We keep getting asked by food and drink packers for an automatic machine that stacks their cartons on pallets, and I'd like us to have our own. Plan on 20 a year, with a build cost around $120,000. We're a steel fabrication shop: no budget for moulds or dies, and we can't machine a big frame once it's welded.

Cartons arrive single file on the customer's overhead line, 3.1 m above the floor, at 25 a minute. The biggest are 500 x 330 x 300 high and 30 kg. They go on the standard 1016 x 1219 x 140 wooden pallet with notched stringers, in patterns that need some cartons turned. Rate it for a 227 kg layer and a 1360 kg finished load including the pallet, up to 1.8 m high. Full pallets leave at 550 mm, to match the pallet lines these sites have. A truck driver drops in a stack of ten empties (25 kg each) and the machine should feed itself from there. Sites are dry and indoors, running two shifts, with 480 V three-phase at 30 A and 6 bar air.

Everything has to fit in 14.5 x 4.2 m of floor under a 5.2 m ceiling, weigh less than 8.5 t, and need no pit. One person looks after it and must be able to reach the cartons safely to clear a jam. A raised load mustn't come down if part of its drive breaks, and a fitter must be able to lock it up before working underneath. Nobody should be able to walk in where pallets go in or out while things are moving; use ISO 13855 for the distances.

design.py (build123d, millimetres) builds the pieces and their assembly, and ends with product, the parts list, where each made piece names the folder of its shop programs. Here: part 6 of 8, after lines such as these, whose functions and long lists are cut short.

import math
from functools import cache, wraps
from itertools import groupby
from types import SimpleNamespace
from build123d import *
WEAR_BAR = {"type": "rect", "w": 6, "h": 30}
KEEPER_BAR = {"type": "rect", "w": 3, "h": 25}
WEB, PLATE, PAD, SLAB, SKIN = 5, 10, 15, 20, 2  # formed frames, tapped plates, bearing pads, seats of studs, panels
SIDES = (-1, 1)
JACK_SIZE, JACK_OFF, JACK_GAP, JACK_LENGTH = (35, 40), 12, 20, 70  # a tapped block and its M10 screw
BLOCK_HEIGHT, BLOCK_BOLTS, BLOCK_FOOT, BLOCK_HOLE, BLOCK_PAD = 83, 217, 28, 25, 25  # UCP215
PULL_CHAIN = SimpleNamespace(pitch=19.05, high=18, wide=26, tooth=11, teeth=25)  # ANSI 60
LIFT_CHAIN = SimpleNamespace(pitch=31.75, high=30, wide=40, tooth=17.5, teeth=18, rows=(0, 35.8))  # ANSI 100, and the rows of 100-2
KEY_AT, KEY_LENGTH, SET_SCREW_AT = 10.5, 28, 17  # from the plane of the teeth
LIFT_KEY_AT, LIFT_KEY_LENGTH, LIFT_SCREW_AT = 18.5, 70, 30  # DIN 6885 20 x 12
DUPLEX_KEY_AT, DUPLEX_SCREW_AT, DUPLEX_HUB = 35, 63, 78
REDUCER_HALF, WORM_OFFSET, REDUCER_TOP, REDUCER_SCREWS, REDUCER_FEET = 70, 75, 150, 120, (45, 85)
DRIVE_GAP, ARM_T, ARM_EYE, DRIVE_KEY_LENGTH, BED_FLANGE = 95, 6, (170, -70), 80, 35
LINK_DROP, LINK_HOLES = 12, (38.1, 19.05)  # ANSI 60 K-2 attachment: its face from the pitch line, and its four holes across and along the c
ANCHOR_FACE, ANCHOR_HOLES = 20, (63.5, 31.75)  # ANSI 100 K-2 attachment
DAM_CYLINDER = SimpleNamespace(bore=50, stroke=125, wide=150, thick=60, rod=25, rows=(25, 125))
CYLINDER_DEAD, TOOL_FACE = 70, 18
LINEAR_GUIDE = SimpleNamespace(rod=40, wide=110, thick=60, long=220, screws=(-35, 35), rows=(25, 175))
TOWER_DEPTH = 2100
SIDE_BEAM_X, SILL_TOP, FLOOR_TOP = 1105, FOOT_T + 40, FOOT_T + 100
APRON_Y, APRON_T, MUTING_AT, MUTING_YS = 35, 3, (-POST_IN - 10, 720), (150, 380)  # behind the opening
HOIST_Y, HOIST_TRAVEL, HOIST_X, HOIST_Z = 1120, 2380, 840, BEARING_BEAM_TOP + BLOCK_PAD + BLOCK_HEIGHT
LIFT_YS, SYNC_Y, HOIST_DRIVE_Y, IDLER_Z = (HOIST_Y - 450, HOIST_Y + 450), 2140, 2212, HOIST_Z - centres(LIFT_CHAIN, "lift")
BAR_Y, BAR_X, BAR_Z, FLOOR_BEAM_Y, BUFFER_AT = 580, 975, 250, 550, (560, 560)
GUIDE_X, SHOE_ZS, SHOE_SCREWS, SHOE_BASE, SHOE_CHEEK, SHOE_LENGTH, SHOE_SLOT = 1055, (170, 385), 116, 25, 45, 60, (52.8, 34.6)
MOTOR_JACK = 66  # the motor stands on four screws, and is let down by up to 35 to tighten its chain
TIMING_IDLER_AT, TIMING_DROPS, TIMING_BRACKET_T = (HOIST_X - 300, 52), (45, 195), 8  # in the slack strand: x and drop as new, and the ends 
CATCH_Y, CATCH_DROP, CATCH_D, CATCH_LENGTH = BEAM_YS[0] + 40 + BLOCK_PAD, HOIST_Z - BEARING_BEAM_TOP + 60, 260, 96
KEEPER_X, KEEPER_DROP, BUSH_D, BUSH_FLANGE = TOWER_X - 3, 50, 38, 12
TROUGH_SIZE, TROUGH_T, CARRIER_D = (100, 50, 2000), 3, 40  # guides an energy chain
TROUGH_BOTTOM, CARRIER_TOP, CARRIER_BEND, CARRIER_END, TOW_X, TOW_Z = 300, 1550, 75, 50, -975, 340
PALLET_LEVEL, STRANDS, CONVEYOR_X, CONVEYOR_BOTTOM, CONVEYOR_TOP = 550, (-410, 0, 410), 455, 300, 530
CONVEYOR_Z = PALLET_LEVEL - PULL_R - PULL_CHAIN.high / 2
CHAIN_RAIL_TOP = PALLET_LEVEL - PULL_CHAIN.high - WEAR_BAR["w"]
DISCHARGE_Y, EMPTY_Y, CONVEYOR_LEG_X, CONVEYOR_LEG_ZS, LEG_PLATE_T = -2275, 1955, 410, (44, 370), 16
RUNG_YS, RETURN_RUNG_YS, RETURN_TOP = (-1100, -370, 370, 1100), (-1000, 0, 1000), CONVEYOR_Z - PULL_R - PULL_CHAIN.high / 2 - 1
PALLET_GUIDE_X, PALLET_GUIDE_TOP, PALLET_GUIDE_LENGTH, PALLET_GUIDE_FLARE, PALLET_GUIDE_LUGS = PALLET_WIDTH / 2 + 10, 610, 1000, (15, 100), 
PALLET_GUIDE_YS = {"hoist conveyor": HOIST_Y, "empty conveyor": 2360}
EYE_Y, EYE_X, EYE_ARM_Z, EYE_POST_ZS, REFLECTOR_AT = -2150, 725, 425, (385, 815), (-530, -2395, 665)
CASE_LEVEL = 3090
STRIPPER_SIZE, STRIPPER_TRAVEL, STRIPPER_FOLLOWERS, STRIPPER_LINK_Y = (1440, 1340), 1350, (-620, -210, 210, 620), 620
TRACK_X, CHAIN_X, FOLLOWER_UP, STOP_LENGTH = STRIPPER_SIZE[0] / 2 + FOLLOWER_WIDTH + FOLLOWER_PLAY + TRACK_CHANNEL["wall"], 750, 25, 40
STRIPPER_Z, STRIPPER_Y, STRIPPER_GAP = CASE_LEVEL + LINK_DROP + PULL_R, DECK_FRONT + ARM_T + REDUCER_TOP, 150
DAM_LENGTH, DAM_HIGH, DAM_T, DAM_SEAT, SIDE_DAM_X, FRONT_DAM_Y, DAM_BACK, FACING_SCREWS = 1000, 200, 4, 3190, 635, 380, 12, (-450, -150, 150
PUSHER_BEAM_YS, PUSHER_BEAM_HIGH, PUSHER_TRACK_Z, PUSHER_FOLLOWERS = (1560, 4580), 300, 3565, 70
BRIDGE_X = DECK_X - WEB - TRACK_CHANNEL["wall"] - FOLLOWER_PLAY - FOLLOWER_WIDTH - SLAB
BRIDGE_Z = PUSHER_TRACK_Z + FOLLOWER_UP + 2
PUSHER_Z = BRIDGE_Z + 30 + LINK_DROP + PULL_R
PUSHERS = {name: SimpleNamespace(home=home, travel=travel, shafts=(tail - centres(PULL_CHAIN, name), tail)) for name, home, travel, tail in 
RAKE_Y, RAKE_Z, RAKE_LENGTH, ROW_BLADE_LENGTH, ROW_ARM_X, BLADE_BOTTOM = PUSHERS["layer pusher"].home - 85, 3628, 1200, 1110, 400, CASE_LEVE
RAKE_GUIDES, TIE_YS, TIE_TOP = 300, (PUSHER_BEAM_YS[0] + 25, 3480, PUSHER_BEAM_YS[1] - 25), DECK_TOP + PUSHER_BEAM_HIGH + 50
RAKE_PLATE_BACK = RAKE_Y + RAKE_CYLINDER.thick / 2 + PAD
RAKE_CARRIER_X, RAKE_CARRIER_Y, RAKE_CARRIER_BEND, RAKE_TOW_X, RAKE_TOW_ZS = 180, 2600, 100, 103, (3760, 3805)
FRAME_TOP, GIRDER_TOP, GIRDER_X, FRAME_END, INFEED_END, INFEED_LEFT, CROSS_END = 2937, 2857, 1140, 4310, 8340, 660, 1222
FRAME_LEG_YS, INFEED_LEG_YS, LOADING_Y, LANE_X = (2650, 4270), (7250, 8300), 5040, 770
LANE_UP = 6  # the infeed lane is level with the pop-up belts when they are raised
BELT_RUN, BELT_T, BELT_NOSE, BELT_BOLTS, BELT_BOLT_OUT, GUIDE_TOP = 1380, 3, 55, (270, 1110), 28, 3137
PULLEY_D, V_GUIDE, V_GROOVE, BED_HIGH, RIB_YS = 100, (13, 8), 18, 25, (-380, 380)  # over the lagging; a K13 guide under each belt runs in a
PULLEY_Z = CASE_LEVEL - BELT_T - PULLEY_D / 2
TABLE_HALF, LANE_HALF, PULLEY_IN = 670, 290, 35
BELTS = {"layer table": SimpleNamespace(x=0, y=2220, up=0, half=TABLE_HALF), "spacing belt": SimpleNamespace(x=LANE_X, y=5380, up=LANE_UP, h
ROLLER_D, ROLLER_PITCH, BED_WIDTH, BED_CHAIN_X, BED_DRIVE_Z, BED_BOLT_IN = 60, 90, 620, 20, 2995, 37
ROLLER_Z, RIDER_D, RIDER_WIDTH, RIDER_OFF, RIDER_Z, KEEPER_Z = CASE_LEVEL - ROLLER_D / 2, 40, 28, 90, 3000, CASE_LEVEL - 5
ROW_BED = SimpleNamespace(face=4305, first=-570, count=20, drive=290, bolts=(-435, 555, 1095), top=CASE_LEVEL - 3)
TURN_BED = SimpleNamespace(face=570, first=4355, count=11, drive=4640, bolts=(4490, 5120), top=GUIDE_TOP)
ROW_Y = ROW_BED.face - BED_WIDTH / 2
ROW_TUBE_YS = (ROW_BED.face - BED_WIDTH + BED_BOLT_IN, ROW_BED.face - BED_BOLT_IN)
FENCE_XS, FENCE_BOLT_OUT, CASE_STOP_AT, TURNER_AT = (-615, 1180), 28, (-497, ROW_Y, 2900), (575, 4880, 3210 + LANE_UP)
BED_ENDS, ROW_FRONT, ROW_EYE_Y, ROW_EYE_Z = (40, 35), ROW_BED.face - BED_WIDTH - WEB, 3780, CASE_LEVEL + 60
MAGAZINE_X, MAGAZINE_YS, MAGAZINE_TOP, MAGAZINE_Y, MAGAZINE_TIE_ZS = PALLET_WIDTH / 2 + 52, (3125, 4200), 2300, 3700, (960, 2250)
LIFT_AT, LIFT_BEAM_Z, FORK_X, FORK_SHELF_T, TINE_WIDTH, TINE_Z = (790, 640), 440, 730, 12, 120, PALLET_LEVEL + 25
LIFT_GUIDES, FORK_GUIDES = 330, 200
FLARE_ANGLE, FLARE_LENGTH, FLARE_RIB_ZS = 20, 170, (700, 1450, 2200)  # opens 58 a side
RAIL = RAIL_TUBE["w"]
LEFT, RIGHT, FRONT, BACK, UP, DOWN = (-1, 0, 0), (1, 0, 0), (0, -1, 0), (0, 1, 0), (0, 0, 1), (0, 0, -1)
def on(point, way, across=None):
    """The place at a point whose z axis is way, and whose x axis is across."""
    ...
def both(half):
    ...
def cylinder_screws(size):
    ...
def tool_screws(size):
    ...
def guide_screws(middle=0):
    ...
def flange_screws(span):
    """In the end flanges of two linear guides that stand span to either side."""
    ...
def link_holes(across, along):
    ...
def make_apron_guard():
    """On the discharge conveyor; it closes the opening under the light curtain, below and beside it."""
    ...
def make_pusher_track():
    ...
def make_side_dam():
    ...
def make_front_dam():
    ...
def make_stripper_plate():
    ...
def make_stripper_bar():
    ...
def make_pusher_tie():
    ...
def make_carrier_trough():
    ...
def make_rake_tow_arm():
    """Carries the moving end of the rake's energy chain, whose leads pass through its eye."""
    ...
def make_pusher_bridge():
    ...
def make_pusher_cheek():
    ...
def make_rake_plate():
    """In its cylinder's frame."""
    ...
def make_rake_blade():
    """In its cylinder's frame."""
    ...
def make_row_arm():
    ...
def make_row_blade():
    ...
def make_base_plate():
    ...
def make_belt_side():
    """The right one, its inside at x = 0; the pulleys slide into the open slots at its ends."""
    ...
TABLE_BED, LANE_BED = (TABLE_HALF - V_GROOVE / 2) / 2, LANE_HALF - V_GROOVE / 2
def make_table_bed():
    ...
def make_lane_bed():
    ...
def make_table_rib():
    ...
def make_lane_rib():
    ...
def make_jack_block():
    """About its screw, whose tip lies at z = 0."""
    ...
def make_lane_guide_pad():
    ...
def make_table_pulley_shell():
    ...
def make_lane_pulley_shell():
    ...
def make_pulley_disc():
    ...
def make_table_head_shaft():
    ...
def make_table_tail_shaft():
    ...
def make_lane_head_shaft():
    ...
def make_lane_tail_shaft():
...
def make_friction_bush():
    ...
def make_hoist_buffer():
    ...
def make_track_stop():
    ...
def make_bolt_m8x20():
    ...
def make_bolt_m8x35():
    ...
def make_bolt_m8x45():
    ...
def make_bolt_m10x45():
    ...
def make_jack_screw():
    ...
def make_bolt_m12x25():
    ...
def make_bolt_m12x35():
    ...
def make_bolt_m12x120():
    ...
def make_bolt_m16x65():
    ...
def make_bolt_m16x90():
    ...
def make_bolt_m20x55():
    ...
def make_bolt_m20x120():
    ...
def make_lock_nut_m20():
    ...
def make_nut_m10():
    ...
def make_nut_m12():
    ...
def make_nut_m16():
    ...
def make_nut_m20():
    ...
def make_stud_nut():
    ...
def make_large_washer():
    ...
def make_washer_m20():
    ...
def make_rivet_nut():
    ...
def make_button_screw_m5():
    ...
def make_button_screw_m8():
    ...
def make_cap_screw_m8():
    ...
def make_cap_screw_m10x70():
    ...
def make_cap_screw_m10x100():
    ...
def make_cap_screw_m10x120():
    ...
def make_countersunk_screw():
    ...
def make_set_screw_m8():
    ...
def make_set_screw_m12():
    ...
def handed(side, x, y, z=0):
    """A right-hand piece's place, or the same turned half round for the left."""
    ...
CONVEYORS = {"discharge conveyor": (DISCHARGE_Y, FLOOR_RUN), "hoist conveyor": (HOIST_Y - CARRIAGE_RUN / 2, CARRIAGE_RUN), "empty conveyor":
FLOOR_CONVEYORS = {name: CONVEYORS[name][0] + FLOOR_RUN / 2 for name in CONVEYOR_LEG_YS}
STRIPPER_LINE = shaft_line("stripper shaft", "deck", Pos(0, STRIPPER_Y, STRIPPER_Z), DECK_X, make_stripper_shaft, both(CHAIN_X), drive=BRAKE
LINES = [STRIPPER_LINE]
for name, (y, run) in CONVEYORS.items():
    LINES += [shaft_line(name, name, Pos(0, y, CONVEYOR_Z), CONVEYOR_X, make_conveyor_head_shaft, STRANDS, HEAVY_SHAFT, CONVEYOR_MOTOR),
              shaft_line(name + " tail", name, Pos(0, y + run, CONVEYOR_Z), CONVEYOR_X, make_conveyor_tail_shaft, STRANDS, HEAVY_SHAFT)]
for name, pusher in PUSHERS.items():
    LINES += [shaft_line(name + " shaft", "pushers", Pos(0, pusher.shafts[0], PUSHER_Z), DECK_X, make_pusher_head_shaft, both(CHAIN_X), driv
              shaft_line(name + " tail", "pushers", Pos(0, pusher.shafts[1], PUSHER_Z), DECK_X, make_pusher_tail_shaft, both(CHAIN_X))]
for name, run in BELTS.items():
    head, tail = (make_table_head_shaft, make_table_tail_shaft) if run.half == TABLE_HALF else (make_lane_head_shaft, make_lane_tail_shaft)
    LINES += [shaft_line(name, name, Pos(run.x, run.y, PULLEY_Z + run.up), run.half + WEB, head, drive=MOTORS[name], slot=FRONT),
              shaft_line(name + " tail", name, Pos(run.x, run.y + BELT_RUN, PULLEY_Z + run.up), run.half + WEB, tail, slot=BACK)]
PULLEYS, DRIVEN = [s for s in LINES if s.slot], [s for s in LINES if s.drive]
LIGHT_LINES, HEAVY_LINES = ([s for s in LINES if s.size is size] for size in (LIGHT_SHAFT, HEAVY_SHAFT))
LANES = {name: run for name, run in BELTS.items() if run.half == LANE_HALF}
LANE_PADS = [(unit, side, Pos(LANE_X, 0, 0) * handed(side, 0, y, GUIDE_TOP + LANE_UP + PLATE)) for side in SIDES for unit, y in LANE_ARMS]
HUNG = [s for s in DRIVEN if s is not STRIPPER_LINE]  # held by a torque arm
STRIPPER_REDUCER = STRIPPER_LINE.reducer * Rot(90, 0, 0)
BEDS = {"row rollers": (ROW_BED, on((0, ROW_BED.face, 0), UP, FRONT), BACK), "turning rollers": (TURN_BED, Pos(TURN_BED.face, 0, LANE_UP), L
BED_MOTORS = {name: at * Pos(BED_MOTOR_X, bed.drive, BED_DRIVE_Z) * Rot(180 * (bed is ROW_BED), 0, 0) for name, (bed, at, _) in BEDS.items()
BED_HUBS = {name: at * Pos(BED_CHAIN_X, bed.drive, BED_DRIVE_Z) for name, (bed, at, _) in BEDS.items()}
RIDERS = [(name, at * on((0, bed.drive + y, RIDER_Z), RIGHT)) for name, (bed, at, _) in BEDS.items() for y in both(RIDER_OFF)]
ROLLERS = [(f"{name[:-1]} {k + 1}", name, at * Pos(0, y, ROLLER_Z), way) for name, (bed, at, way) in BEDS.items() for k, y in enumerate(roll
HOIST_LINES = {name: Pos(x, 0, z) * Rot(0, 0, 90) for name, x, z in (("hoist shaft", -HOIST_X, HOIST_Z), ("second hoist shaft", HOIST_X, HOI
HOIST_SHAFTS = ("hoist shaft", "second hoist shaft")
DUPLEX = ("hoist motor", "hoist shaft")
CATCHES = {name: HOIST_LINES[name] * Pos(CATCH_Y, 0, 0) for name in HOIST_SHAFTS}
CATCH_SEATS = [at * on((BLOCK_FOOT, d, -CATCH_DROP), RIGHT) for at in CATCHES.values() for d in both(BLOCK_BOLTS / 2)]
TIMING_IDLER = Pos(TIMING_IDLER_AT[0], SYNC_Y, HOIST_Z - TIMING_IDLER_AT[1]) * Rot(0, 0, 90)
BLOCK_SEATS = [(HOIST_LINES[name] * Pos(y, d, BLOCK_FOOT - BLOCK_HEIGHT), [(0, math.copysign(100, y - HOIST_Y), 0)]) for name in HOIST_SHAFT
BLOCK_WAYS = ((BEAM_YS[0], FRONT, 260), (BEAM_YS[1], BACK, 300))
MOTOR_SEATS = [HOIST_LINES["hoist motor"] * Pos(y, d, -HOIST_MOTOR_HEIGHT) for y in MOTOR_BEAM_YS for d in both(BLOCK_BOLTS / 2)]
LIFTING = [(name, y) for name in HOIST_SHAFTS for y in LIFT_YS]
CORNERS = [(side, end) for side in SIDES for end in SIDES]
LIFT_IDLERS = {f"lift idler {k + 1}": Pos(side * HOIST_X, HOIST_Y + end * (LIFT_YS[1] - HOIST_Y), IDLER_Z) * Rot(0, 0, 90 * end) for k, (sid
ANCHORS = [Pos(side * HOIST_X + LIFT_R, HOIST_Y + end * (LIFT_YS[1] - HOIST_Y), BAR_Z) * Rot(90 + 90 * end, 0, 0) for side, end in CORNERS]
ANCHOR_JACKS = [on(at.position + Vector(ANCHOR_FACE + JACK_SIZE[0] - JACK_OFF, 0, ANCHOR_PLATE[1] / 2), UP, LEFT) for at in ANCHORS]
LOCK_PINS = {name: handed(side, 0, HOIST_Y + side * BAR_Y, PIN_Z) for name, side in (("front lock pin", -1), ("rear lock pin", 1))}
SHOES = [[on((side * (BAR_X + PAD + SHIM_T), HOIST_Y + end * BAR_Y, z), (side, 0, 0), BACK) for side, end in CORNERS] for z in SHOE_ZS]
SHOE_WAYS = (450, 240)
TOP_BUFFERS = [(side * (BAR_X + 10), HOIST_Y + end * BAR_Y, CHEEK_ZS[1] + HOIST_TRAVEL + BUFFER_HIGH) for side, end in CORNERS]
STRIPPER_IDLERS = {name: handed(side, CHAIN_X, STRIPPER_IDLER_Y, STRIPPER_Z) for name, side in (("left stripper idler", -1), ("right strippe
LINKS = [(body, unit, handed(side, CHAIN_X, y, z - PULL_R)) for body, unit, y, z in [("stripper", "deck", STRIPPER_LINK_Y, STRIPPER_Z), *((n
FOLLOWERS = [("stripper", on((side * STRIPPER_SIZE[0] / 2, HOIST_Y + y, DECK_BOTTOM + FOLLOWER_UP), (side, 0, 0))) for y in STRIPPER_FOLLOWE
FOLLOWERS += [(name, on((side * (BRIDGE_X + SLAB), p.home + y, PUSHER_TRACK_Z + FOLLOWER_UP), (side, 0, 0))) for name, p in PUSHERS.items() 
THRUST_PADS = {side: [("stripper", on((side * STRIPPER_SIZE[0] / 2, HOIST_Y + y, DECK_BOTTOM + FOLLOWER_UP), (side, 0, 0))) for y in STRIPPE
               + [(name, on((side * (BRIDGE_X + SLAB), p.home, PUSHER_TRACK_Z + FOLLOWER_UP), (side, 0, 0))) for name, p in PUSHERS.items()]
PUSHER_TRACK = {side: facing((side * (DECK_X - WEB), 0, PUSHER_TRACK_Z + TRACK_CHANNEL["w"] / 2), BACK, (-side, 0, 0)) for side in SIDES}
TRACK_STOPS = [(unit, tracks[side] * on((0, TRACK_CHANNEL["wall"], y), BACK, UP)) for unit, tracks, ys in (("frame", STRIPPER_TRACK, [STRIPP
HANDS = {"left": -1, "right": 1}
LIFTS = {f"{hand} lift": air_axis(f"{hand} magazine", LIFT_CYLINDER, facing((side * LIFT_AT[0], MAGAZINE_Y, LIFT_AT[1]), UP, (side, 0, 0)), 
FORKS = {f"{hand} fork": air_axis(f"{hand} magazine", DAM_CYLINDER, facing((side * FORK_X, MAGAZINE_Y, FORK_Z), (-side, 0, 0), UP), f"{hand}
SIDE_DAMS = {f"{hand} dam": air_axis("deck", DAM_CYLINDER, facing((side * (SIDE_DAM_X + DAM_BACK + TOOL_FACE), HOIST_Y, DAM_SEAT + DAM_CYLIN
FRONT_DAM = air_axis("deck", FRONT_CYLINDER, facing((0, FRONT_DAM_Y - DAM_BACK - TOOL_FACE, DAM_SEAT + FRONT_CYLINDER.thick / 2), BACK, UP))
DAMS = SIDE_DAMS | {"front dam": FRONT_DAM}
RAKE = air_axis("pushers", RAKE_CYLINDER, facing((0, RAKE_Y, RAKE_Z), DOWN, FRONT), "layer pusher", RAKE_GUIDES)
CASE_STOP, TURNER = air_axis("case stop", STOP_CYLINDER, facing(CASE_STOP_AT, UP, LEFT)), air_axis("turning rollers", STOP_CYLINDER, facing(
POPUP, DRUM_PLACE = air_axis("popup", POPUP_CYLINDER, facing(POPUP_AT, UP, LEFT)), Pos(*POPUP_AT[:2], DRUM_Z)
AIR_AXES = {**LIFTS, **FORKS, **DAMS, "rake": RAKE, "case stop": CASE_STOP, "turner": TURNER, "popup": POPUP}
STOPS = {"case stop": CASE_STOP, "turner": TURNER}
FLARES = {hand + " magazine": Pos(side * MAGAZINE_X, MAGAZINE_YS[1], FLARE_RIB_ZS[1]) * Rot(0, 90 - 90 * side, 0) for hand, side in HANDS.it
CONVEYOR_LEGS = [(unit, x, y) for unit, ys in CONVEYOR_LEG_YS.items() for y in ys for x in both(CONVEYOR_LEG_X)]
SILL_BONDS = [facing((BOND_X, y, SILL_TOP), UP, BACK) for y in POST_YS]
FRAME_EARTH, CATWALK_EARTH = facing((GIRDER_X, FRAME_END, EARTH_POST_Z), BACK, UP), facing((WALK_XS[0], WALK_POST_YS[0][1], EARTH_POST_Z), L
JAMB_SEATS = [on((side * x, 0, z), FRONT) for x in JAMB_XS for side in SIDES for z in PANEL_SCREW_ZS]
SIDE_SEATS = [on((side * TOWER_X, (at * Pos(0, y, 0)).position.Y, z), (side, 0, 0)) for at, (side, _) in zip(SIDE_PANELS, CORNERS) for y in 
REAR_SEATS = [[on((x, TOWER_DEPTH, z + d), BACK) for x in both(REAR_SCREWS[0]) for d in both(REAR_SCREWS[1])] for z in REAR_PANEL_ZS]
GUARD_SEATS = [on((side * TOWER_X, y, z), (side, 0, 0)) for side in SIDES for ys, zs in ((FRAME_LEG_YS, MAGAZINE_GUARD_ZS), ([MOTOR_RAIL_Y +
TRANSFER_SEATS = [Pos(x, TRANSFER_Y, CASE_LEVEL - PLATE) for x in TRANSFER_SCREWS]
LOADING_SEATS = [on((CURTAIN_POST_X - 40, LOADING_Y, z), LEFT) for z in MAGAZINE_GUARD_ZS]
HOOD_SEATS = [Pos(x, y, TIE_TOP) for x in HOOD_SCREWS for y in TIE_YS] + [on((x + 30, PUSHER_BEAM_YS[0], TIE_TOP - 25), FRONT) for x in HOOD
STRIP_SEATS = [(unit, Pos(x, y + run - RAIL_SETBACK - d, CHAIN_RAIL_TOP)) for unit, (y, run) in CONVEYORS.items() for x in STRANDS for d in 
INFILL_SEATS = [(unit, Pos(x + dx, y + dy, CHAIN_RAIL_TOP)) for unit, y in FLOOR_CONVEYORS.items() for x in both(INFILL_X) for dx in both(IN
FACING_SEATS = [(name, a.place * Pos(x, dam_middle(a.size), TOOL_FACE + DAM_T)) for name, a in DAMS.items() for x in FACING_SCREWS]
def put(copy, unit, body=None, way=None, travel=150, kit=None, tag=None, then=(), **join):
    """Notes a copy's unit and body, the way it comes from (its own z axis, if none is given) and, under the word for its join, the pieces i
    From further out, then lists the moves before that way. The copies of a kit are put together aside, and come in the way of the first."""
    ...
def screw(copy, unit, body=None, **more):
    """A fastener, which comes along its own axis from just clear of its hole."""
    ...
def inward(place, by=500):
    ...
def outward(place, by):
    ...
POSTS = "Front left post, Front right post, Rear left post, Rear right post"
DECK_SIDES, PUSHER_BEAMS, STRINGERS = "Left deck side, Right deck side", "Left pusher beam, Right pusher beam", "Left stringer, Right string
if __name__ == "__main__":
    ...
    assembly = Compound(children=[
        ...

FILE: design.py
        *[put(PUSHER_TRACK[side] * make_pusher_track(), "frame", way=(-side, 0, 0), weld=PUSHER_BEAMS) for side in SIDES],  # Pusher track
        *[put(Pos(0, y, TIE_TOP - 25) * make_pusher_tie(), "frame", weld=PUSHER_BEAMS) for y in TIE_YS],  # Pusher tie
        put(Pos(RAKE_CARRIER_X, PUSHER_BEAM_YS[0], TIE_TOP) * make_carrier_trough(), "frame", weld="Pusher tie"),  # Carrier trough-2
        *[put(at * make_rivet_nut(), "frame", travel=20, crimp=POSTS + ", Jamb, Mullion, Guard leg, Curtain post, Motor rail, Transfer beam, Pusher tie") for at in (*JAMB_SEATS, *SIDE_SEATS, *sum(REAR_SEATS, []), *GUARD_SEATS, *LOADING_SEATS, *TRANSFER_SEATS, *HOOD_SEATS, FRAME_EARTH)],  # Rivet nut
        *[put(at * make_rivet_nut(), "frame", travel=21 + k, crimp="Sill") for k, at in enumerate(SILL_BONDS)],  # Rivet nut
        # Carriage and floor conveyor weldments
        *[put(Pos(0, HOIST_Y + y, BAR_Z) * make_carriage_bar(), "hoist conveyor") for y in both(BAR_Y)],  # Carriage bar
        *[put(handed(side, BAR_X, HOIST_Y + end * BAR_Y) * make_carriage_cheek(), "hoist conveyor", way=(side, 0, 0), weld="Carriage bar") for side, end in CORNERS],  # Carriage cheek
        *[put(at * make_anchor_lug(), "hoist conveyor", way=UP, weld="Carriage bar") for at in ANCHORS],  # Anchor lug
        *[put(at * make_jack_block(), "hoist conveyor", weld="Anchor lug") for at in ANCHOR_JACKS],  # Jack block
        *[put(handed(side, CONVEYOR_X, HOIST_Y) * make_carriage_side(), "hoist conveyor", weld="Carriage bar") for side in SIDES],  # Carriage side
        *[put(handed(side, CONVEYOR_X, y) * make_conveyor_side(), unit) for unit, y in FLOOR_CONVEYORS.items() for side in SIDES],  # Conveyor side
        put(Pos(0, TOWER_DEPTH / 2 + CARRIER_D / 2 + 25, TOW_Z) * make_carriage_tow_arm(), "hoist conveyor", way=LEFT, weld="Carriage side"),  # Carriage tow arm-1
        *[put(Pos(0, y + d, RETURN_TOP - WEAR_BAR["w"] - RAIL / 2) * make_return_rung(), unit, way=DOWN, weld="Conveyor side") for unit, y in FLOOR_CONVEYORS.items() for d in RETURN_RUNG_YS],  # Return rung
        *[put(Pos(x, y, RETURN_TOP - WEAR_BAR["w"] / 2) * make_return_rail(), unit, travel=200, weld="Return rung") for unit, y in FLOOR_CONVEYORS.items() for x in STRANDS],  # Return rail
        *[put(handed(side, PALLET_GUIDE_X, y + d) * make_pallet_guide_lug(), unit, weld="Conveyor side, Carriage side") for unit, y in PALLET_GUIDE_YS.items() for side in SIDES for d in PALLET_GUIDE_LUGS],  # Pallet guide lug
        *[put(handed(side, PALLET_GUIDE_X, y) * make_pallet_guide(), unit, weld="Pallet guide lug") for unit, y in PALLET_GUIDE_YS.items() for side in SIDES],  # Pallet guide
        *[put(Pos(0, y + run / 2 + d, CHAIN_RAIL_TOP - 75) * make_conveyor_rung(), unit, weld="Conveyor side, Carriage side") for unit, (y, run) in CONVEYORS.items() for d in RUNG_YS if abs(d) < run / 2],  # Conveyor rung
        *[put(Pos(x, y, 0) * make_conveyor_leg(), unit, way=DOWN, weld="Conveyor side") for unit, x, y in CONVEYOR_LEGS],  # Conveyor leg
        *[put(Pos(x, y, CONVEYOR_LEG_ZS[0]) * make_leg_plate(), unit, way=DOWN, weld="Conveyor leg") for unit, x, y in CONVEYOR_LEGS],  # Leg plate
        *[put(Pos(0, y, CONVEYOR_BOTTOM) * make_conveyor_leg_tie(), unit, way=DOWN, travel=350, weld="Conveyor leg") for unit, x, y in CONVEYOR_LEGS[2::2]],  # Conveyor leg tie
        put(Pos(0, CONVEYOR_LEGS[0][2], CONVEYOR_LEG_ZS[1] + 40) * make_conveyor_end_tube(), "discharge conveyor", weld="Conveyor leg, Conveyor side"),  # Conveyor end tube-1
        *[put(Pos(x, y, CHAIN_RAIL_TOP - 25) * make_conveyor_rail(), unit, weld="Conveyor rung") for unit, y in FLOOR_CONVEYORS.items() for x in STRANDS],  # Conveyor rail
        *[put(Pos(x, HOIST_Y, CHAIN_RAIL_TOP - 25) * make_carriage_rail(), "hoist conveyor", weld="Conveyor rung") for x in STRANDS],  # Carriage rail
        put(Pos(0, EYE_Y, EYE_ARM_Z) * make_eye_arm(), "discharge conveyor", way=RIGHT, weld="Conveyor side"),  # Eye arm-1
        put(Pos(EYE_X, EYE_Y, 0) * make_eye_post(), "discharge conveyor", way=RIGHT, weld="Eye arm"),  # Eye post-1
        put(Pos(0, REFLECTOR_AT[1], 0) * make_reflector_bracket(), "discharge conveyor", weld="Conveyor side"),  # Reflector bracket-1
        *[put(handed(side, 0, APRON_Y) * make_apron_guard(), "discharge conveyor", way=(side, 0, 0), travel=550, weld="Conveyor side") for side in SIDES],  # Apron guard
        *[put(at * make_rivet_nut(), unit, travel=20, crimp="Conveyor rail, Carriage rail") for unit, at in STRIP_SEATS + INFILL_SEATS],  # Rivet nut
        # Stripper and pusher weldments
        put(Pos(0, HOIST_Y, CASE_LEVEL) * make_stripper_plate(), "stripper"),  # Stripper plate-1
        *[put(Pos(x, HOIST_Y, 0) * make_stripper_bar(), "stripper", way=DOWN, weld="Stripper plate") for x in both(STRIPPER_SIZE[0] / 2 - SLAB / 2)],  # Stripper bar
        *[put(Pos(0, p.home, BRIDGE_Z) * make_pusher_bridge(), name) for name, p in PUSHERS.items()],  # Pusher bridge
        *[put(handed(side, BRIDGE_X, p.home, BRIDGE_Z) * make_pusher_cheek(), name, way=(side, 0, 0), weld="Pusher bridge") for name, p in PUSHERS.items() for side in SIDES],  # Pusher cheek
        put(RAKE.place * make_rake_plate(), "layer pusher", way=FRONT, weld="Pusher bridge"),  # Rake plate-1
        *[put(Pos(x, PUSHERS["row pusher"].home, 0) * make_row_arm(), "row pusher", way=DOWN, weld="Pusher bridge") for x in both(ROW_ARM_X)],  # Row arm
        put(Pos(0, PUSHERS["row pusher"].home, 0) * make_row_blade(), "row pusher", way=FRONT, weld="Row arm"),  # Row blade-1
        # Belt frames and roller beds
        *[put(Pos(b.x, 0, b.up) * handed(side, b.half, b.y + BELT_RUN / 2) * make_belt_side(), name) for name, b in BELTS.items() for side in SIDES],  # Belt side
        *[put(at * make_jack_block(), s.unit, way=Plane(at).x_dir, weld="Belt side, Conveyor side, Carriage side") for s in LINES for at in s.jacks],  # Jack block
        *[put(at * make_lane_guide_pad(), unit, weld="Belt side") for unit, _, at in LANE_PADS],  # Lane guide pad
        *[put(Pos(0, BELTS["layer table"].y + BELT_RUN / 2 + y, CASE_LEVEL - BELT_T - BED_HIGH - 25) * make_table_rib(), "layer table", weld="Belt side") for y in RIB_YS],  # Table rib
        *[put(Pos(LANE_X, run.y + BELT_RUN / 2 + y, CASE_LEVEL + LANE_UP - BELT_T - BED_HIGH - 25) * make_lane_rib(), name, way=DOWN, weld="Belt side") for name, run in LANES.items() for y in RIB_YS],  # Lane rib
        *[put(Pos(side * (V_GROOVE / 2 + TABLE_BED * (k + 0.5)), BELTS["layer table"].y + BELT_RUN / 2, 0) * make_table_bed(), "layer table", weld="Belt side, Table rib, Table bed") for side in SIDES for k in (0, 1)],  # Table bed
        *[put(Pos(LANE_X + x, run.y + BELT_RUN / 2, LANE_UP) * make_lane_bed(), name, way=BACK, travel=1400, weld="Belt side, Lane rib") for name, run in LANES.items() for x in both(V_GROOVE / 2 + LANE_BED / 2)],  # Lane bed
        put(BEDS["row rollers"][1] * Pos(BED_WIDTH, 0, 0) * make_row_plain_side(), "popup", travel=300),  # Row plain side-1
        put(BEDS["turning rollers"][1] * Pos(BED_WIDTH, 0, 0) * make_turn_plain_side(), "turning rollers", travel=300),  # Turn plain side-1
        *[screw(at * Pos(BED_WIDTH - BED_BOLT_IN, y, FRAME_TOP + WEB) * make_bolt_m8x20(), "popup" if bed is ROW_BED else name) for name, (bed, at, _) in BEDS.items() for y in bed.bolts],  # Bolt m8x20
        put(Pos(0, ROW_FRONT, 0) * make_backstop(), "popup", travel=250, weld="Row plain side"),  # Backstop-1
        *[put(at * make_case_roller_axle(), unit, way=way) for _, unit, at, way in ROLLERS],  # Case roller axle
        *[put(at * make_case_roller(), unit, body, way) for body, unit, at, way in ROLLERS],  # Case roller
        put(BEDS["row rollers"][1] * make_row_drive_side(), "row rollers", way=BACK, travel=110, kit="row rollers drive", then=[(0, 0, 20), (0, 400, 0)]),  # Row drive side-1
        put(BEDS["turning rollers"][1] * make_turn_drive_side(), "turning rollers", way=LEFT, travel=8, kit="turning rollers drive", then=[(0, 200, 0), (-500, 0, 0)]),  # Turn drive side-1
        put(BEDS["row rollers"][1] * Pos(KEEPER_BAR["h"] / 2, 0, KEEPER_Z) * make_row_chain_keeper(), "row rollers", weld="Row drive side", kit="row rollers drive"),  # Row chain keeper-1
        put(BEDS["turning rollers"][1] * Pos(KEEPER_BAR["h"] / 2, 0, KEEPER_Z) * make_turn_chain_keeper(), "turning rollers", weld="Turn drive side", kit="turning rollers drive"),  # Turn chain keeper-1
        put(Pos(TURN_BED.face, TURNER_AT[1], 0) * make_turner_upstand(), "turning rollers", weld="Turn drive side", kit="turning rollers drive"),  # Turner upstand-1
        put(TURNER.place * make_turner_shelf(), "turning rollers", way=UP, weld="Turner upstand", kit="turning rollers drive"),  # Turner shelf-1
        *[put(at * make_chain_rider(), name, kit=name + " drive") for name, at in RIDERS],  # Chain rider
        *[screw(at * Pos(0, 0, RIDER_WIDTH) * make_bolt_m10x45(), name, kit=name + " drive") for name, at in RIDERS],  # Bolt m10x45
        *[screw(at * on((0, 0, -WEB), DOWN) * make_nut_m10(), name, kit=name + " drive") for name, at in RIDERS],  # Nut m10
        *[put(at * make_bed_gearmotor(), name, way=BEDS[name][2], kit=name + " drive", tag=name) for name, at in BED_MOTORS.items()],  # Bed gearmotor
        *[put(at * make_bed_gearmotor_output(), name, name, BEDS[name][2], kit=name + " drive") for name, at in BED_HUBS.items()],  # Bed gearmotor output
        *[screw(at * on((-BED_CHAIN_X, y, 0), RIGHT) * make_bolt_m8x20(), name, kit=name + " drive") for name, at in BED_HUBS.items() for y in both(REDUCER_SCREWS / 2)],  # Bolt m8x20
        *[put(at * Pos(KEY_AT, 0, 0) * make_key(), name, name, DOWN, 12, kit=name + " drive") for name, at in BED_HUBS.items()],  # Key
        *[put(at * make_bed_sprocket(), name, name, Plane(at).x_dir, kit=name + " drive") for name, at in BED_HUBS.items()],  # Bed sprocket
        *[screw(at * Pos(SET_SCREW_AT, 0, 25) * make_set_screw_m8(), name, name, kit=name + " drive") for name, at in BED_HUBS.items()],  # Set screw m8
        *[screw(at * Pos(BED_BOLT_IN, y, FRAME_TOP + WEB) * make_bolt_m8x20(), name) for name, (bed, at, _) in BEDS.items() for y in bed.bolts],  # Bolt m8x20
        *[put(handed(side, side * x, ROW_Y) * make_row_fence(), "row rollers", way=(side, 0, 0)) for side, x in zip(SIDES, FENCE_XS)],  # Row fence
        *[screw(Pos(x + side * FENCE_BOLT_OUT, y, FRAME_TOP + WEB) * make_bolt_m8x20(), "row rollers") for side, x in zip(SIDES, FENCE_XS) for y in ROW_TUBE_YS],  # Bolt m8x20
        # Magazine weldments
        *[put(Pos(side * MAGAZINE_X, y, 0) * make_base_plate(), hand + " magazine") for hand, side in HANDS.items() for y in MAGAZINE_YS],  # Base plate
        *[put(handed(-end, -end * side * MAGAZINE_X, y) * make_magazine_post(), hand + " magazine", weld="Base plate") for hand, side in HANDS.items() for end, y in zip(SIDES, MAGAZINE_YS)],  # Magazine post
        *[put(Pos(side * (MAGAZINE_X - 10), 0, z) * make_magazine_side_tie(), hand + " magazine", way=(side, 0, 0), weld="Magazine post") for hand, side in HANDS.items() for z in MAGAZINE_TIE_ZS],  # Magazine side tie
        *[put(Pos(side * (MAGAZINE_X + 100), 0, LIFT_BEAM_Z) * make_lift_beam(), hand + " magazine", way=(side, 0, 0), weld="Magazine post") for hand, side in HANDS.items()],  # Lift beam
        *[put(a.place * make_lift_plate(), a.unit, way=a.top, weld="Lift beam") for a in LIFTS.values()],  # Lift plate
        *[put(at * Pos(0, 0, z - FLARE_RIB_ZS[1]) * make_flare_rib(), unit, way=BACK, weld="Magazine post") for unit, at in FLARES.items() for z in FLARE_RIB_ZS],  # Flare rib
        *[put(at * FLARE * make_flare_plate(), unit, way=-Plane(at).x_dir, weld="Flare rib") for unit, at in FLARES.items()],  # Flare plate
        # Buffers, followers and guide shoes
        *[screw(Pos(x, HOIST_Y + y, FLOOR_TOP) * make_hoist_buffer(), "frame", tag="bottom") for x in both(BUFFER_AT[0]) for y in both(BUFFER_AT[1])],  # Hoist buffer
        *[screw(on(at, DOWN) * make_hoist_buffer(), "frame", tag="top", then=inward(Pos(at), 600)) for at in TOP_BUFFERS],  # Hoist buffer
        *[screw(at * make_cam_follower(), name) for name, at in FOLLOWERS],  # Cam follower
        *[screw(at * on((0, 0, -SLAB), DOWN) * make_stud_nut(), name) for name, at in FOLLOWERS],  # Stud nut
        *[screw(at * make_fixed_pad(), name) for name, at in THRUST_PADS[1]],  # Fixed pad
        *[screw(at * make_sprung_pad(), name) for name, at in THRUST_PADS[-1]],  # Sprung pad
        *[put(at * make_track_stop(), unit) for unit, at in TRACK_STOPS],  # Track stop
        *[put(at * Pos(0, 0, 11) * make_cap_screw_m8(), unit) for unit, at in TRACK_STOPS],  # Cap screw m8
        *[put(at * on((KEEPER_X - WEB, 0, 0), RIGHT) * make_friction_bush(), "frame", way=-Plane(at).x_dir, travel=20, then=[(0, 0, 100)], press="Pin keeper") for at in LOCK_PINS.values()],  # Friction bush
        *[put(at * on((COLLAR_XS[0], 0, 0), RIGHT) * make_clamp_collar(), "frame", name, UP, then=[Plane(at).x_dir * 300]) for name, at in LOCK_PINS.items()],  # Clamp collar
        *[put(at * make_lock_pin(), "frame", name, Plane(at).x_dir, 250, clamp="Clamp collar") for name, at in LOCK_PINS.items()],  # Lock pin
        *[put(at * on((COLLAR_XS[1], 0, 0), RIGHT) * make_clamp_collar(), "frame", name, travel=40, clamp="Lock pin") for name, at in LOCK_PINS.items()],  # Clamp collar
        *[put(at * make_shoe_shim(), "hoist", "carriage", UP, travel, then=inward(at, 200)) for row, travel in zip(SHOES, SHOE_WAYS) for at in row],  # Shoe shim
        *[put(at * make_guide_shoe(), "hoist", "carriage", UP, travel, then=inward(at, 200)) for row, travel in zip(SHOES, SHOE_WAYS) for at in row],  # Guide shoe
        *[screw(at * Pos(x, 0, SHOE_BASE) * make_large_washer(), "hoist", "carriage") for row in SHOES for at in row for x in both(SHOE_SCREWS / 2)],  # Large washer
        *[screw(at * Pos(x, 0, SHOE_BASE + 2) * make_bolt_m8x45(), "hoist", "carriage") for row in SHOES for at in row for x in both(SHOE_SCREWS / 2)],  # Bolt m8x45
        *[put(Pos(x, y, CHAIN_RAIL_TOP + 3) * make_conveyor_wear_strip(), unit) for unit, y in FLOOR_CONVEYORS.items() for x in STRANDS],  # Conveyor wear strip
        *[put(Pos(x, HOIST_Y, CHAIN_RAIL_TOP + 3) * make_carriage_wear_strip(), "hoist conveyor") for x in STRANDS],  # Carriage wear strip
        *[screw(at * Pos(0, 0, WEAR_BAR["w"]) * make_countersunk_screw(), unit) for unit, at in STRIP_SEATS],  # Countersunk screw
        # Cross shafts
        *[put(STRIPPER_LINE.place * Pos(x, 0, 0) * make_sprocket(), "deck", STRIPPER_LINE.name, travel=300) for x in STRIPPER_LINE.sprockets],  # Sprocket
        *[put(s.place * Pos(x, 0, 0) * make_sprocket(), s.unit, s.name, BACK if s.drive else FRONT, then=[(0, 0, 300)]) for s in LINES if s.unit == "pushers" for x in s.sprockets],  # Sprocket
        *[put(s.place * Pos(x, 0, 0) * make_conveyor_sprocket(), s.unit, s.name, travel=300) for s in HEAVY_LINES for x in s.sprockets],  # Conveyor sprocket
        *[put(s.place * s.shaft(), s.unit, s.name, LEFT, 2300, kit=s.name + " kit") for s in LINES if s.shaft is make_stripper_shaft],  # Stripper shaft
        *[put(s.place * s.shaft(), s.unit, s.name, LEFT, 1300, kit=s.name + " kit") for s in LINES if s.shaft is make_conveyor_head_shaft],  # Conveyor head shaft
        *[put(s.place * s.shaft(), s.unit, s.name, LEFT, 1300, kit=s.name + " kit") for s in LINES if s.shaft is make_conveyor_tail_shaft],  # Conveyor tail shaft
        *[put(s.place * s.shaft(), s.unit, s.name, LEFT, 2300, kit=s.name + " kit") for s in LINES if s.shaft is make_pusher_head_shaft],  # Pusher head shaft
        *[put(s.place * s.shaft(), s.unit, s.name, LEFT, 2300, kit=s.name + " kit") for s in LINES if s.shaft is make_pusher_tail_shaft],  # Pusher tail shaft
        *[put(s.place * s.shaft(), s.unit, s.name, s.slot, kit=s.name + " kit") for s in LINES if s.shaft is make_table_head_shaft],  # Table head shaft
        *[put(s.place * s.shaft(), s.unit, s.name, s.slot, kit=s.name + " kit") for s in LINES if s.shaft is make_table_tail_shaft],  # Table tail shaft
        *[put(s.place * s.shaft(), s.unit, s.name, s.slot, kit=s.name + " kit") for s in LINES if s.shaft is make_lane_head_shaft],  # Lane head shaft
        *[put(s.place * s.shaft(), s.unit, s.name, s.slot, kit=s.name + " kit") for s in LINES if s.shaft is make_lane_tail_shaft],  # Lane tail shaft
        *[put(s.place * on((side * (s.half - WEB - PULLEY_IN - PLATE), 0, 0), (side, 0, 0)) * make_pulley_disc(), s.unit, s.name, travel=330, weld=s.shaft().label, kit=s.name + " kit") for s in PULLEYS for side in SIDES],  # Pulley disc
        *[put(s.place * make_table_pulley_shell(), s.unit, s.name, RIGHT, 1400, weld="Pulley disc", kit=s.name + " kit") for s in PULLEYS[:2]],  # Table pulley shell
        *[put(s.place * make_lane_pulley_shell(), s.unit, s.name, RIGHT, 650, weld="Pulley disc", kit=s.name + " kit") for s in PULLEYS[2:]],  # Lane pulley shell
        *[put(s.place * make_table_lagging(), s.unit, s.name, RIGHT, 1400, glue="Table pulley shell", kit=s.name + " kit") for s in PULLEYS[:2]],  # Table lagging
        *[put(s.place * make_lane_lagging(), s.unit, s.name, RIGHT, 650, glue="Lane pulley shell", kit=s.name + " kit") for s in PULLEYS[2:]],  # Lane lagging
        *[put(s.place * Pos(x + KEY_AT, 0, 0) * make_key(), s.unit, s.name, DOWN, 20, kit=s.name + " kit") for s in LIGHT_LINES for x in s.sprockets],  # Key
        *[put(s.place * Pos(x + KEY_AT, 0, 0) * make_conveyor_key(), s.unit, s.name, DOWN, 20, kit=s.name + " kit") for s in HEAVY_LINES for x in s.sprockets],  # Conveyor key
        *[put(at * make_flange_bearing(), s.unit, travel=330) for s in LIGHT_LINES for at in s.seats],  # Flange bearing

        *[put(at * make_flange_bearing_ring(), s.unit, s.name, travel=330, clamp=s.shaft().label) for s in LIGHT_LINES for at in s.seats],  # Flange bearing ring
        *[put(at * make_conveyor_bearing(), s.unit, travel=330) for s in HEAVY_LINES for at in s.seats],  # Conveyor bearing
        *[put(at * make_conveyor_bearing_ring(), s.unit, s.name, travel=330, clamp=s.shaft().label) for s in HEAVY_LINES for at in s.seats],  # Conveyor bearing ring
        *[screw(at * Pos(x, 0, s.size.flange) * make_bolt_m12x35(), s.unit) for s in LINES for at in s.seats for x in both(s.size.bolts / 2)],  # Bolt m12x35
        *[screw(at * on((x, 0, -WEB), DOWN, BACK) * make_nut_m12(), s.unit, then=[Vector(s.slot) * 100] if s.slot else inward(at, 60) if s is STRIPPER_LINE else ()) for s in LINES for at in s.seats for x in both(s.size.bolts / 2)],  # Nut m12
        *[screw(at * Pos(0, 0, JACK_GAP + PAD) * make_nut_m10(), s.unit, then=[Plane(at).x_dir * 100]) for s in LINES for at in s.jacks],  # Nut m10
        *[screw(at * Pos(0, 0, JACK_LENGTH) * make_jack_screw(), s.unit, then=[Plane(at).x_dir * 100]) for s in LINES for at in s.jacks],  # Jack screw
        *[put(s.place * Pos(x + SET_SCREW_AT, 0, s.size.d / 2 + 10) * make_set_screw_m8(), s.unit, s.name, travel=32) for s in LINES for x in s.sprockets],  # Set screw m8
        # Their drives
        *[put(s.reducer * make_drive_key(), s.unit, s.name, DOWN, 20) for s in LIGHT_LINES if s.drive],  # Drive key
        *[put(s.reducer * make_conveyor_drive_key(), s.unit, s.name, DOWN, 20) for s in HEAVY_LINES if s.drive],  # Conveyor drive key
        put(STRIPPER_REDUCER * make_brake_gearmotor(), "deck", way=LEFT, travel=250, tag="stripper shaft"),  # Brake gearmotor-1
        *[put(s.reducer * s.drive[0](), s.unit, None, LEFT, 250, kit=s.name + " drive", tag=s.name) for s in HUNG if s.drive[0] is make_brake_gearmotor],  # Brake gearmotor
        put(STRIPPER_LINE.reducer * make_brake_gearmotor_output(), "deck", "stripper shaft", LEFT, 250),  # Brake gearmotor output-1
        *[put(s.reducer * s.drive[1](), s.unit, s.name, LEFT, 250, kit=s.name + " drive") for s in HUNG if s.drive[0] is make_brake_gearmotor],  # Brake gearmotor output
        *[put(s.reducer * s.drive[0](), s.unit, None, LEFT, 250, kit=s.name + " drive", tag=s.name) for s in HUNG if s.drive[0] is make_row_gearmotor],  # Row gearmotor
        *[put(s.reducer * s.drive[1](), s.unit, s.name, LEFT, 250, kit=s.name + " drive") for s in HUNG if s.drive[0] is make_row_gearmotor],  # Row gearmotor output
        *[put(s.reducer * s.drive[0](), s.unit, None, LEFT, 250, kit=s.name + " drive", tag=s.name) for s in HUNG if s.drive[0] is make_conveyor_gearmotor],  # Conveyor gearmotor
        *[put(s.reducer * s.drive[1](), s.unit, s.name, LEFT, 250, kit=s.name + " drive") for s in HUNG if s.drive[0] is make_conveyor_gearmotor],  # Conveyor gearmotor output
        *[put(s.reducer * s.drive[0](), s.unit, None, LEFT, 250, kit=s.name + " drive", tag=s.name) for s in HUNG if s.drive[0] is make_table_gearmotor],  # Table gearmotor
        *[put(s.reducer * s.drive[1](), s.unit, s.name, LEFT, 250, kit=s.name + " drive") for s in HUNG if s.drive[0] is make_table_gearmotor],  # Table gearmotor output
        *[put(s.reducer * s.drive[0](), s.unit, None, LEFT, 250, kit=s.name + " drive", tag=s.name) for s in HUNG if s.drive[0] is make_belt_gearmotor],  # Belt gearmotor
        *[put(s.reducer * s.drive[1](), s.unit, s.name, LEFT, 250, kit=s.name + " drive") for s in HUNG if s.drive[0] is make_belt_gearmotor],  # Belt gearmotor output
        *[put(s.reducer * s.drive[0](), s.unit, None, LEFT, 250, kit=s.name + " drive", tag=s.name) for s in HUNG if s.drive[0] is make_metering_gearmotor],  # Metering gearmotor
        *[put(s.reducer * s.drive[1](), s.unit, s.name, LEFT, 250, kit=s.name + " drive") for s in HUNG if s.drive[0] is make_metering_gearmotor],  # Metering gearmotor output
        *[put(s.reducer * Pos(REDUCER_HALF, 0, 0) * make_torque_arm(), s.unit, way=RIGHT, kit=s.name + " drive") for s in HUNG],  # Torque arm
        *[screw(s.reducer * on((REDUCER_HALF + ARM_T, y, 0), RIGHT) * make_bolt_m8x20(), s.unit, kit=s.name + " drive") for s in HUNG for y in both(REDUCER_SCREWS / 2)],  # Bolt m8x20
        *[put(s.place * on((-s.half, *ARM_EYE), LEFT) * make_torque_spacer(), s.unit, way=BACK, travel=60) for s in HUNG if s.name not in CONVEYORS],  # Torque spacer
        *[put(s.place * on((-s.half, *ARM_EYE), LEFT) * make_conveyor_spacer(), s.unit, way=BACK, travel=60) for s in HUNG if s.name in CONVEYORS],  # Conveyor spacer
        *[screw(s.reducer * on((REDUCER_HALF, *ARM_EYE), LEFT) * make_bolt_m12x120(), s.unit) for s in HUNG],  # Bolt m12x120
        *[put(s.place * on((WEB - s.half, *ARM_EYE), RIGHT) * make_nut_m12(), s.unit, travel=22) for s in HUNG],  # Nut m12
        *[screw(STRIPPER_REDUCER * Pos(REDUCER_FEET[0], y, REDUCER_TOP + ARM_T) * make_bolt_m12x25(), "deck") for y in both(REDUCER_FEET[1])],  # Bolt m12x25
        *[screw(s.reducer * Pos(-REDUCER_HALF - 13, 0, s.size.sleeve / 2) * make_set_screw_m8(), s.unit, s.name) for s in DRIVEN],  # Set screw m8
        # Hoist drive
        *[put(HOIST_LINES[name] * Pos(y, 0, 0) * make_lift_sprocket(), "hoist", name, DOWN, 400, tag=y) for name, y in LIFTING],  # Lift sprocket
        *[put(at * make_safety_catch(), "hoist", way=DOWN, travel=400) for at in CATCHES.values()],  # Safety catch
        *[put(at * make_safety_catch_rotor(), "hoist", name, DOWN, 400) for name, at in CATCHES.items()],  # Safety catch rotor
        *[screw(at * make_washer_m20(), "hoist") for at in CATCH_SEATS],  # Washer m20
        *[screw(at * Pos(0, 0, 3) * make_bolt_m20x55(), "hoist") for at in CATCH_SEATS],  # Bolt m20x55
        put(HOIST_LINES["hoist shaft"] * make_hoist_drive_shaft(), "hoist", "hoist shaft", FRONT, 2400, kit="hoist shaft kit", clamp="Safety catch rotor"),  # Hoist drive shaft-1
        put(HOIST_LINES["second hoist shaft"] * make_hoist_second_shaft(), "hoist", "second hoist shaft", FRONT, 2400, kit="second hoist shaft kit", clamp="Safety catch rotor"),  # Hoist second shaft-1
        *[put(HOIST_LINES[name] * Pos(y + LIFT_KEY_AT, 0, 0) * make_hoist_key(), "hoist", name, DOWN, 30, kit=name + " kit") for name, y in LIFTING],  # Hoist key
        *[put(at * Pos(CATCH_LENGTH / 2, 0, 0) * make_hoist_key(), "hoist", name, DOWN, 30, kit=name + " kit") for name, at in CATCHES.items()],  # Hoist key
        *[put(HOIST_LINES[name] * Pos(y, 0, 0) * make_pillow_block(), "hoist", way=way, travel=travel, then=inward(HOIST_LINES[name], 750)) for name in HOIST_SHAFTS for y, way, travel in BLOCK_WAYS],  # Pillow block
        *[put(HOIST_LINES[name] * Pos(y, 0, 0) * make_pillow_block_ring(), "hoist", name, way, travel, then=inward(HOIST_LINES[name], 750), clamp="Hoist drive shaft, Hoist second shaft") for name in HOIST_SHAFTS for y, way, travel in BLOCK_WAYS],  # Pillow block ring
        *[screw(at * make_washer_m20(), "hoist", then=out) for at, out in BLOCK_SEATS],  # Washer m20
        *[screw(at * Pos(0, 0, 3) * make_bolt_m20x55(), "hoist", then=out) for at, out in BLOCK_SEATS],  # Bolt m20x55
        *[put(HOIST_LINES[name] * Pos(SYNC_Y + LIFT_KEY_AT, 0, 0) * make_hoist_key(), "hoist", name, DOWN, 30) for name in HOIST_SHAFTS],  # Hoist key
        *[put(HOIST_LINES[name] * Pos(SYNC_Y, 0, 0) * make_lift_sprocket(), "hoist", name, BACK, 190, tag=SYNC_Y, then=[(0, 0, -400)]) for name in HOIST_SHAFTS],  # Lift sprocket
        *[put(HOIST_LINES["hoist shaft"] * Pos(HOIST_DRIVE_Y + DUPLEX_KEY_AT, 0, 0) * make_hoist_key(), "hoist", "hoist shaft", DOWN, 30)],  # Hoist key
        put(HOIST_LINES["hoist shaft"] * Pos(HOIST_DRIVE_Y, 0, 0) * make_drive_sprocket(), "hoist", "hoist shaft", BACK, 95, then=[(0, 0, -400)]),  # Drive sprocket-1
        put(HOIST_LINES["hoist motor"] * make_hoist_gearmotor(), "hoist", way=UP, travel=30, kit="hoist drive", tag="hoist motor", then=[(0, 900, 0)]),  # Hoist gearmotor-1
        put(HOIST_LINES["hoist motor"] * make_hoist_gearmotor_output(), "hoist", "hoist motor", UP, 30, kit="hoist drive", then=[(0, 900, 0)]),  # Hoist gearmotor output-1
        *[put(HOIST_LINES["hoist motor"] * Pos(HOIST_DRIVE_Y + DUPLEX_KEY_AT, 0, 0) * make_hoist_key(), "hoist", "hoist motor", DOWN, 30, kit="hoist drive")],  # Hoist key
        put(HOIST_LINES["hoist motor"] * Pos(HOIST_DRIVE_Y, 0, 0) * make_drive_sprocket(), "hoist", "hoist motor", FRONT, kit="hoist drive"),  # Drive sprocket-2
        *[screw(at * Pos(0, 0, BLOCK_FOOT) * make_washer_m20(), "hoist", kit="hoist drive") for at in MOTOR_SEATS],  # Washer m20
        *[screw(at * Pos(0, 0, BLOCK_FOOT + 3) * make_bolt_m20x120(), "hoist", kit="hoist drive") for at in MOTOR_SEATS],  # Bolt m20x120
        *[put(at * on((0, 0, 0), DOWN) * make_washer_m20(), "hoist", travel=100, kit="hoist drive") for at in MOTOR_SEATS],  # Washer m20
        *[put(at * on((0, 0, -3), DOWN) * make_nut_m20(), "hoist", travel=100, kit="hoist drive") for at in MOTOR_SEATS],  # Nut m20
        *[put(at * Pos(0, 0, -MOTOR_JACK) * make_lock_nut_m20(), "hoist", way=DOWN, travel=50, kit="hoist drive") for at in MOTOR_SEATS],  # Lock nut m20
        *[screw(HOIST_LINES[name] * Pos(y + LIFT_SCREW_AT, 0, 53.5) * make_set_screw_m12(), "hoist", name, then=inward(HOIST_LINES[name], 200)) for name in HOIST_SHAFTS for y in (*LIFT_YS, SYNC_Y)],  # Set screw m12
        *[screw(HOIST_LINES[name] * Pos(HOIST_DRIVE_Y + DUPLEX_SCREW_AT, 0, 53.5) * make_set_screw_m12(), "hoist", name, then=inward(HOIST_LINES[name], 400)) for name in DUPLEX],  # Set screw m12
        *[put(at * make_lift_idler_ring(), "hoist", way=-Plane(at).x_dir) for at in LIFT_IDLERS.values()],  # Lift idler ring
        *[put(at * make_lift_idler(), "hoist", name, -Plane(at).x_dir) for name, at in LIFT_IDLERS.items()],  # Lift idler
        put(TIMING_IDLER * make_lift_idler_ring(), "hoist", way=DOWN, travel=300),  # Lift idler ring-5
        put(TIMING_IDLER * make_lift_idler(), "hoist", "timing idler", DOWN, 300),  # Lift idler-5
        *[put(at * make_stripper_idler_ring(), "deck", way=-Plane(at).x_dir, travel=80) for at in STRIPPER_IDLERS.values()],  # Stripper idler ring
        *[put(at * make_stripper_idler(), "deck", name, -Plane(at).x_dir, 80) for name, at in STRIPPER_IDLERS.items()],  # Stripper idler
        *[screw(at * on((-15, 0, 0), LEFT) * make_bolt_m16x90(), "hoist") for at in LIFT_IDLERS.values()],  # Bolt m16x90
        *[put(at * on((LIFT_IDLER_OFF + PAD, 0, 0), RIGHT) * make_nut_m16(), "hoist", travel=30) for at in LIFT_IDLERS.values()],  # Nut m16
        screw(TIMING_IDLER * on((-15, 0, 0), LEFT) * make_bolt_m16x90(), "hoist"),  # Bolt m16x90-5
        put(TIMING_IDLER * on((LIFT_IDLER_OFF + TIMING_BRACKET_T, 0, 0), RIGHT) * make_nut_m16(), "hoist", travel=40),  # Nut m16-5
        *[screw(at * on((-15, 0, 0), LEFT) * make_bolt_m16x65(), "deck") for at in STRIPPER_IDLERS.values()],  # Bolt m16x65
        *[screw(at * on((IDLER_OFF + PLATE, 0, 0), RIGHT) * make_nut_m16(), "deck") for at in STRIPPER_IDLERS.values()],  # Nut m16
        # Chains and belts
        *[put(at * make_anchor_link(), "hoist", "carriage", UP) for at in ANCHORS],  # Anchor link
        *[put(at * make_anchor_plate(), "hoist", "carriage", RIGHT, 40) for at in ANCHORS],  # Anchor plate
        *[screw(at * on((LIFT_CHAIN.high / 2, y, z), LEFT) * make_bolt_m8x35(), "hoist", "carriage") for at in ANCHORS for y, z in link_holes(*ANCHOR_HOLES)],  # Bolt m8x35
        *[screw(at * Pos(0, 0, JACK_GAP + PAD) * make_nut_m10(), "hoist", "carriage", then=outward(at, 400)) for at in ANCHOR_JACKS],  # Nut m10
        *[screw(at * Pos(0, 0, JACK_LENGTH) * make_jack_screw(), "hoist", "carriage", then=outward(at, 400)) for at in ANCHOR_JACKS],  # Jack screw
        *[put(at * make_attachment_link(), unit, body, -Plane(at).x_dir, 100) for body, unit, at in LINKS],  # Attachment link
        *[screw(at * Pos(x, y, -PULL_CHAIN.high / 2) * make_button_screw_m5(), unit, body) for body, unit, at in LINKS for x, y in link_holes(*LINK_HOLES)],  # Button screw m5
        *[put(HOIST_LINES[name] * Pos(y, 0, 0) * make_lift_chain(), "hoist") for name, y in LIFTING],  # Lift chain
        put(HOIST_LINES["hoist shaft"] * Pos(SYNC_Y, 0, 0) * make_timing_chain(), "hoist"),  # Timing chain-1
        put(HOIST_LINES["hoist shaft"] * Pos(HOIST_DRIVE_Y, 0, 0) * make_hoist_drive_chain(), "hoist"),  # Hoist drive chain-1
        *[put(Pos(x, CONVEYORS[unit][0], CONVEYOR_Z) * make_conveyor_chain(), unit) for unit in FLOOR_CONVEYORS for x in STRANDS],  # Conveyor chain
        *[put(Pos(x, CONVEYORS["hoist conveyor"][0], CONVEYOR_Z) * make_carriage_chain(), "hoist conveyor") for x in STRANDS],  # Carriage chain
        *[put(Pos(x, STRIPPER_Y, STRIPPER_Z) * make_stripper_chain(), "deck") for x in both(CHAIN_X)],  # Stripper chain
        *[put(Pos(x, PUSHERS["layer pusher"].shafts[0], PUSHER_Z) * make_layer_pusher_chain(), "pushers") for x in both(CHAIN_X)],  # Layer pusher chain
        *[put(Pos(x, PUSHERS["row pusher"].shafts[0], PUSHER_Z) * make_row_pusher_chain(), "pushers") for x in both(CHAIN_X)],  # Row pusher chain
        put(BEDS["row rollers"][1] * Pos(BED_CHAIN_X, 0, 0) * make_row_roller_chain(), "row rollers"),  # Row roller chain-1
        put(BEDS["turning rollers"][1] * Pos(BED_CHAIN_X, 0, 0) * make_turn_roller_chain(), "turning rollers"),  # Turn roller chain-1
        put(Pos(0, BELTS["layer table"].y, PULLEY_Z) * make_table_belt(), "layer table"),  # Table belt-1
        *[put(Pos(LANE_X, run.y, PULLEY_Z + LANE_UP) * make_lane_belt(), name) for name, run in LANES.items()],  # Lane belt
        *[screw(Pos(b.x + x, b.y + y, FRAME_TOP + b.up + WEB) * make_bolt_m8x20(), "row rollers" if b.x == 0 else "fittings") for b in BELTS.values() for x in both(b.half + BELT_BOLT_OUT) for y in BELT_BOLTS],  # Bolt m8x20
        # Air axes
        *[put(a.place * make_lift_cylinder(), a.unit, way=a.top) for a in LIFTS.values()],  # Lift cylinder
        *[put(a.place * make_lift_cylinder_slide(), a.unit, name, a.top) for name, a in LIFTS.items()],  # Lift cylinder slide
        *[screw(a.place * on((x, a.size.thick / 2, z), BACK) * make_cap_screw_m10x120(), a.unit) for a in LIFTS.values() for x, _, z in cylinder_screws(a.size)],  # Cap screw m10x120
        *[put(at * make_lift_guide(), a.unit, way=a.top) for a in LIFTS.values() for at in a.guides],  # Lift guide
        *[put(at * make_lift_guide_rod(), a.unit, name, a.top) for name, a in LIFTS.items() for at in a.guides],  # Lift guide rod
        *[put(a.place * make_fork_shelf(), a.unit, a.parent, UP) for a in FORKS.values()],  # Fork shelf
        *[screw(a.place * Pos(x, 0, TOOL_FACE + FORK_SHELF_T) * make_bolt_m8x20(), a.unit, name) for name, a in LIFTS.items() for x in tool_screws(a.size)],  # Bolt m8x20
        *[screw(at * Pos(x, 0, TOOL_FACE + FORK_SHELF_T) * make_bolt_m8x20(), a.unit, name) for name, a in LIFTS.items() for at in a.guides for x in LINEAR_GUIDE.screws],  # Bolt m8x20
        *[put(at * make_fork_guide(), a.unit, a.parent, a.top, 200) for a in FORKS.values() for at in a.guides],  # Fork guide
        *[put(at * make_fork_guide_rod(), a.unit, name, a.top, 200) for name, a in FORKS.items() for at in a.guides],  # Fork guide rod
        *[put(a.place * make_dam_cylinder(), a.unit, a.parent, a.top, 200) for a in (FORKS | SIDE_DAMS).values()],  # Dam cylinder
        *[put(a.place * make_dam_cylinder_slide(), a.unit, name, a.top, 200) for name, a in (FORKS | SIDE_DAMS).items()],  # Dam cylinder slide
        put(FRONT_DAM.place * make_front_cylinder(), "deck", way=UP, travel=200),  # Front cylinder-1
        put(FRONT_DAM.place * make_front_cylinder_slide(), "deck", "front dam", UP, 200),  # Front cylinder slide-1
        put(POPUP.place * make_popup_cylinder(), "popup", way=POPUP.top),  # Popup cylinder-1
        put(POPUP.place * make_popup_cylinder_slide(), "popup", "popup", POPUP.top),  # Popup cylinder slide-1
        *[screw(a.place * on((x, a.size.thick / 2, z), BACK) * make_cap_screw_m10x100(), a.unit) for a in (FRONT_DAM, POPUP) for x, _, z in cylinder_screws(a.size)],  # Cap screw m10x100
        *[put(a.place * make_stop_cylinder(), a.unit, way=a.top) for a in STOPS.values()],  # Stop cylinder
        *[put(a.place * make_stop_cylinder_slide(), a.unit, name, a.top) for name, a in STOPS.items()],  # Stop cylinder slide
        put(RAKE.place * make_rake_cylinder(), "pushers", "layer pusher", FRONT),  # Rake cylinder-1
        put(RAKE.place * make_rake_cylinder_slide(), "pushers", "rake", FRONT),  # Rake cylinder slide-1
        *[put(at * make_rake_guide(), "pushers", "layer pusher", FRONT) for at in RAKE.guides],  # Rake guide
        *[put(at * make_rake_guide_rod(), "pushers", "rake", FRONT) for at in RAKE.guides],  # Rake guide rod
        *[screw(a.place * on((x, a.size.thick / 2, z), BACK) * make_cap_screw_m10x70(), a.unit, a.parent) for a in AIR_AXES.values() if a.size.thick == DAM_CYLINDER.thick for x, _, z in cylinder_screws(a.size)],  # Cap screw m10x70
        *[screw(at * on((x, LINEAR_GUIDE.thick / 2, z), BACK) * make_cap_screw_m10x70(), a.unit, a.parent) for a in AIR_AXES.values() for at in a.guides for x, _, z in guide_screws()],  # Cap screw m10x70
        put(Pos(0, RAKE_PLATE_BACK, 0) * make_rake_tow_arm(), "pushers", "layer pusher", travel=450),  # Rake tow arm-1
        *[screw(on((RAKE_TOW_X, RAKE_PLATE_BACK + ARM_T, z), BACK) * make_bolt_m8x20(), "pushers", "layer pusher") for z in RAKE_TOW_ZS],  # Bolt m8x20
        *[put(a.place * make_fork(), a.unit, name) for name, a in FORKS.items()],  # Fork
        *[screw(a.place * Pos(x, 0, TOOL_FACE + 8) * make_bolt_m8x20(), a.unit, name) for name, a in FORKS.items() for x in (*tool_screws(a.size), *flange_screws(FORK_GUIDES))],  # Bolt m8x20
        *[put(a.place * make_side_dam(), a.unit, name, travel=100) for name, a in SIDE_DAMS.items()],  # Side dam
        put(FRONT_DAM.place * make_front_dam(), "deck", "front dam", travel=100),  # Front dam-1
        *[put(at * make_rivet_nut(), "deck", name, travel=20, crimp="Side dam, Front dam") for name, at in FACING_SEATS],  # Rivet nut
        put(RAKE.place * make_rake_blade(), "pushers", "rake", FRONT, 1850),  # Rake blade-1
        put(CASE_STOP.place * make_case_stop(), "case stop", "case stop"),  # Case stop-1
        put(TURNER.place * make_turner_paddle(), "turning rollers", "turner"),  # Turner paddle-1
        *[put(a.place * Pos(x, 0, TOOL_FACE + (DAM_T if name in DAMS else ARM_T)) * make_button_screw_m8(), a.unit, name, travel=200) for name, a in (DAMS | STOPS | {"rake": RAKE}).items() for x in tool_screws(a.size)],  # Button screw m8
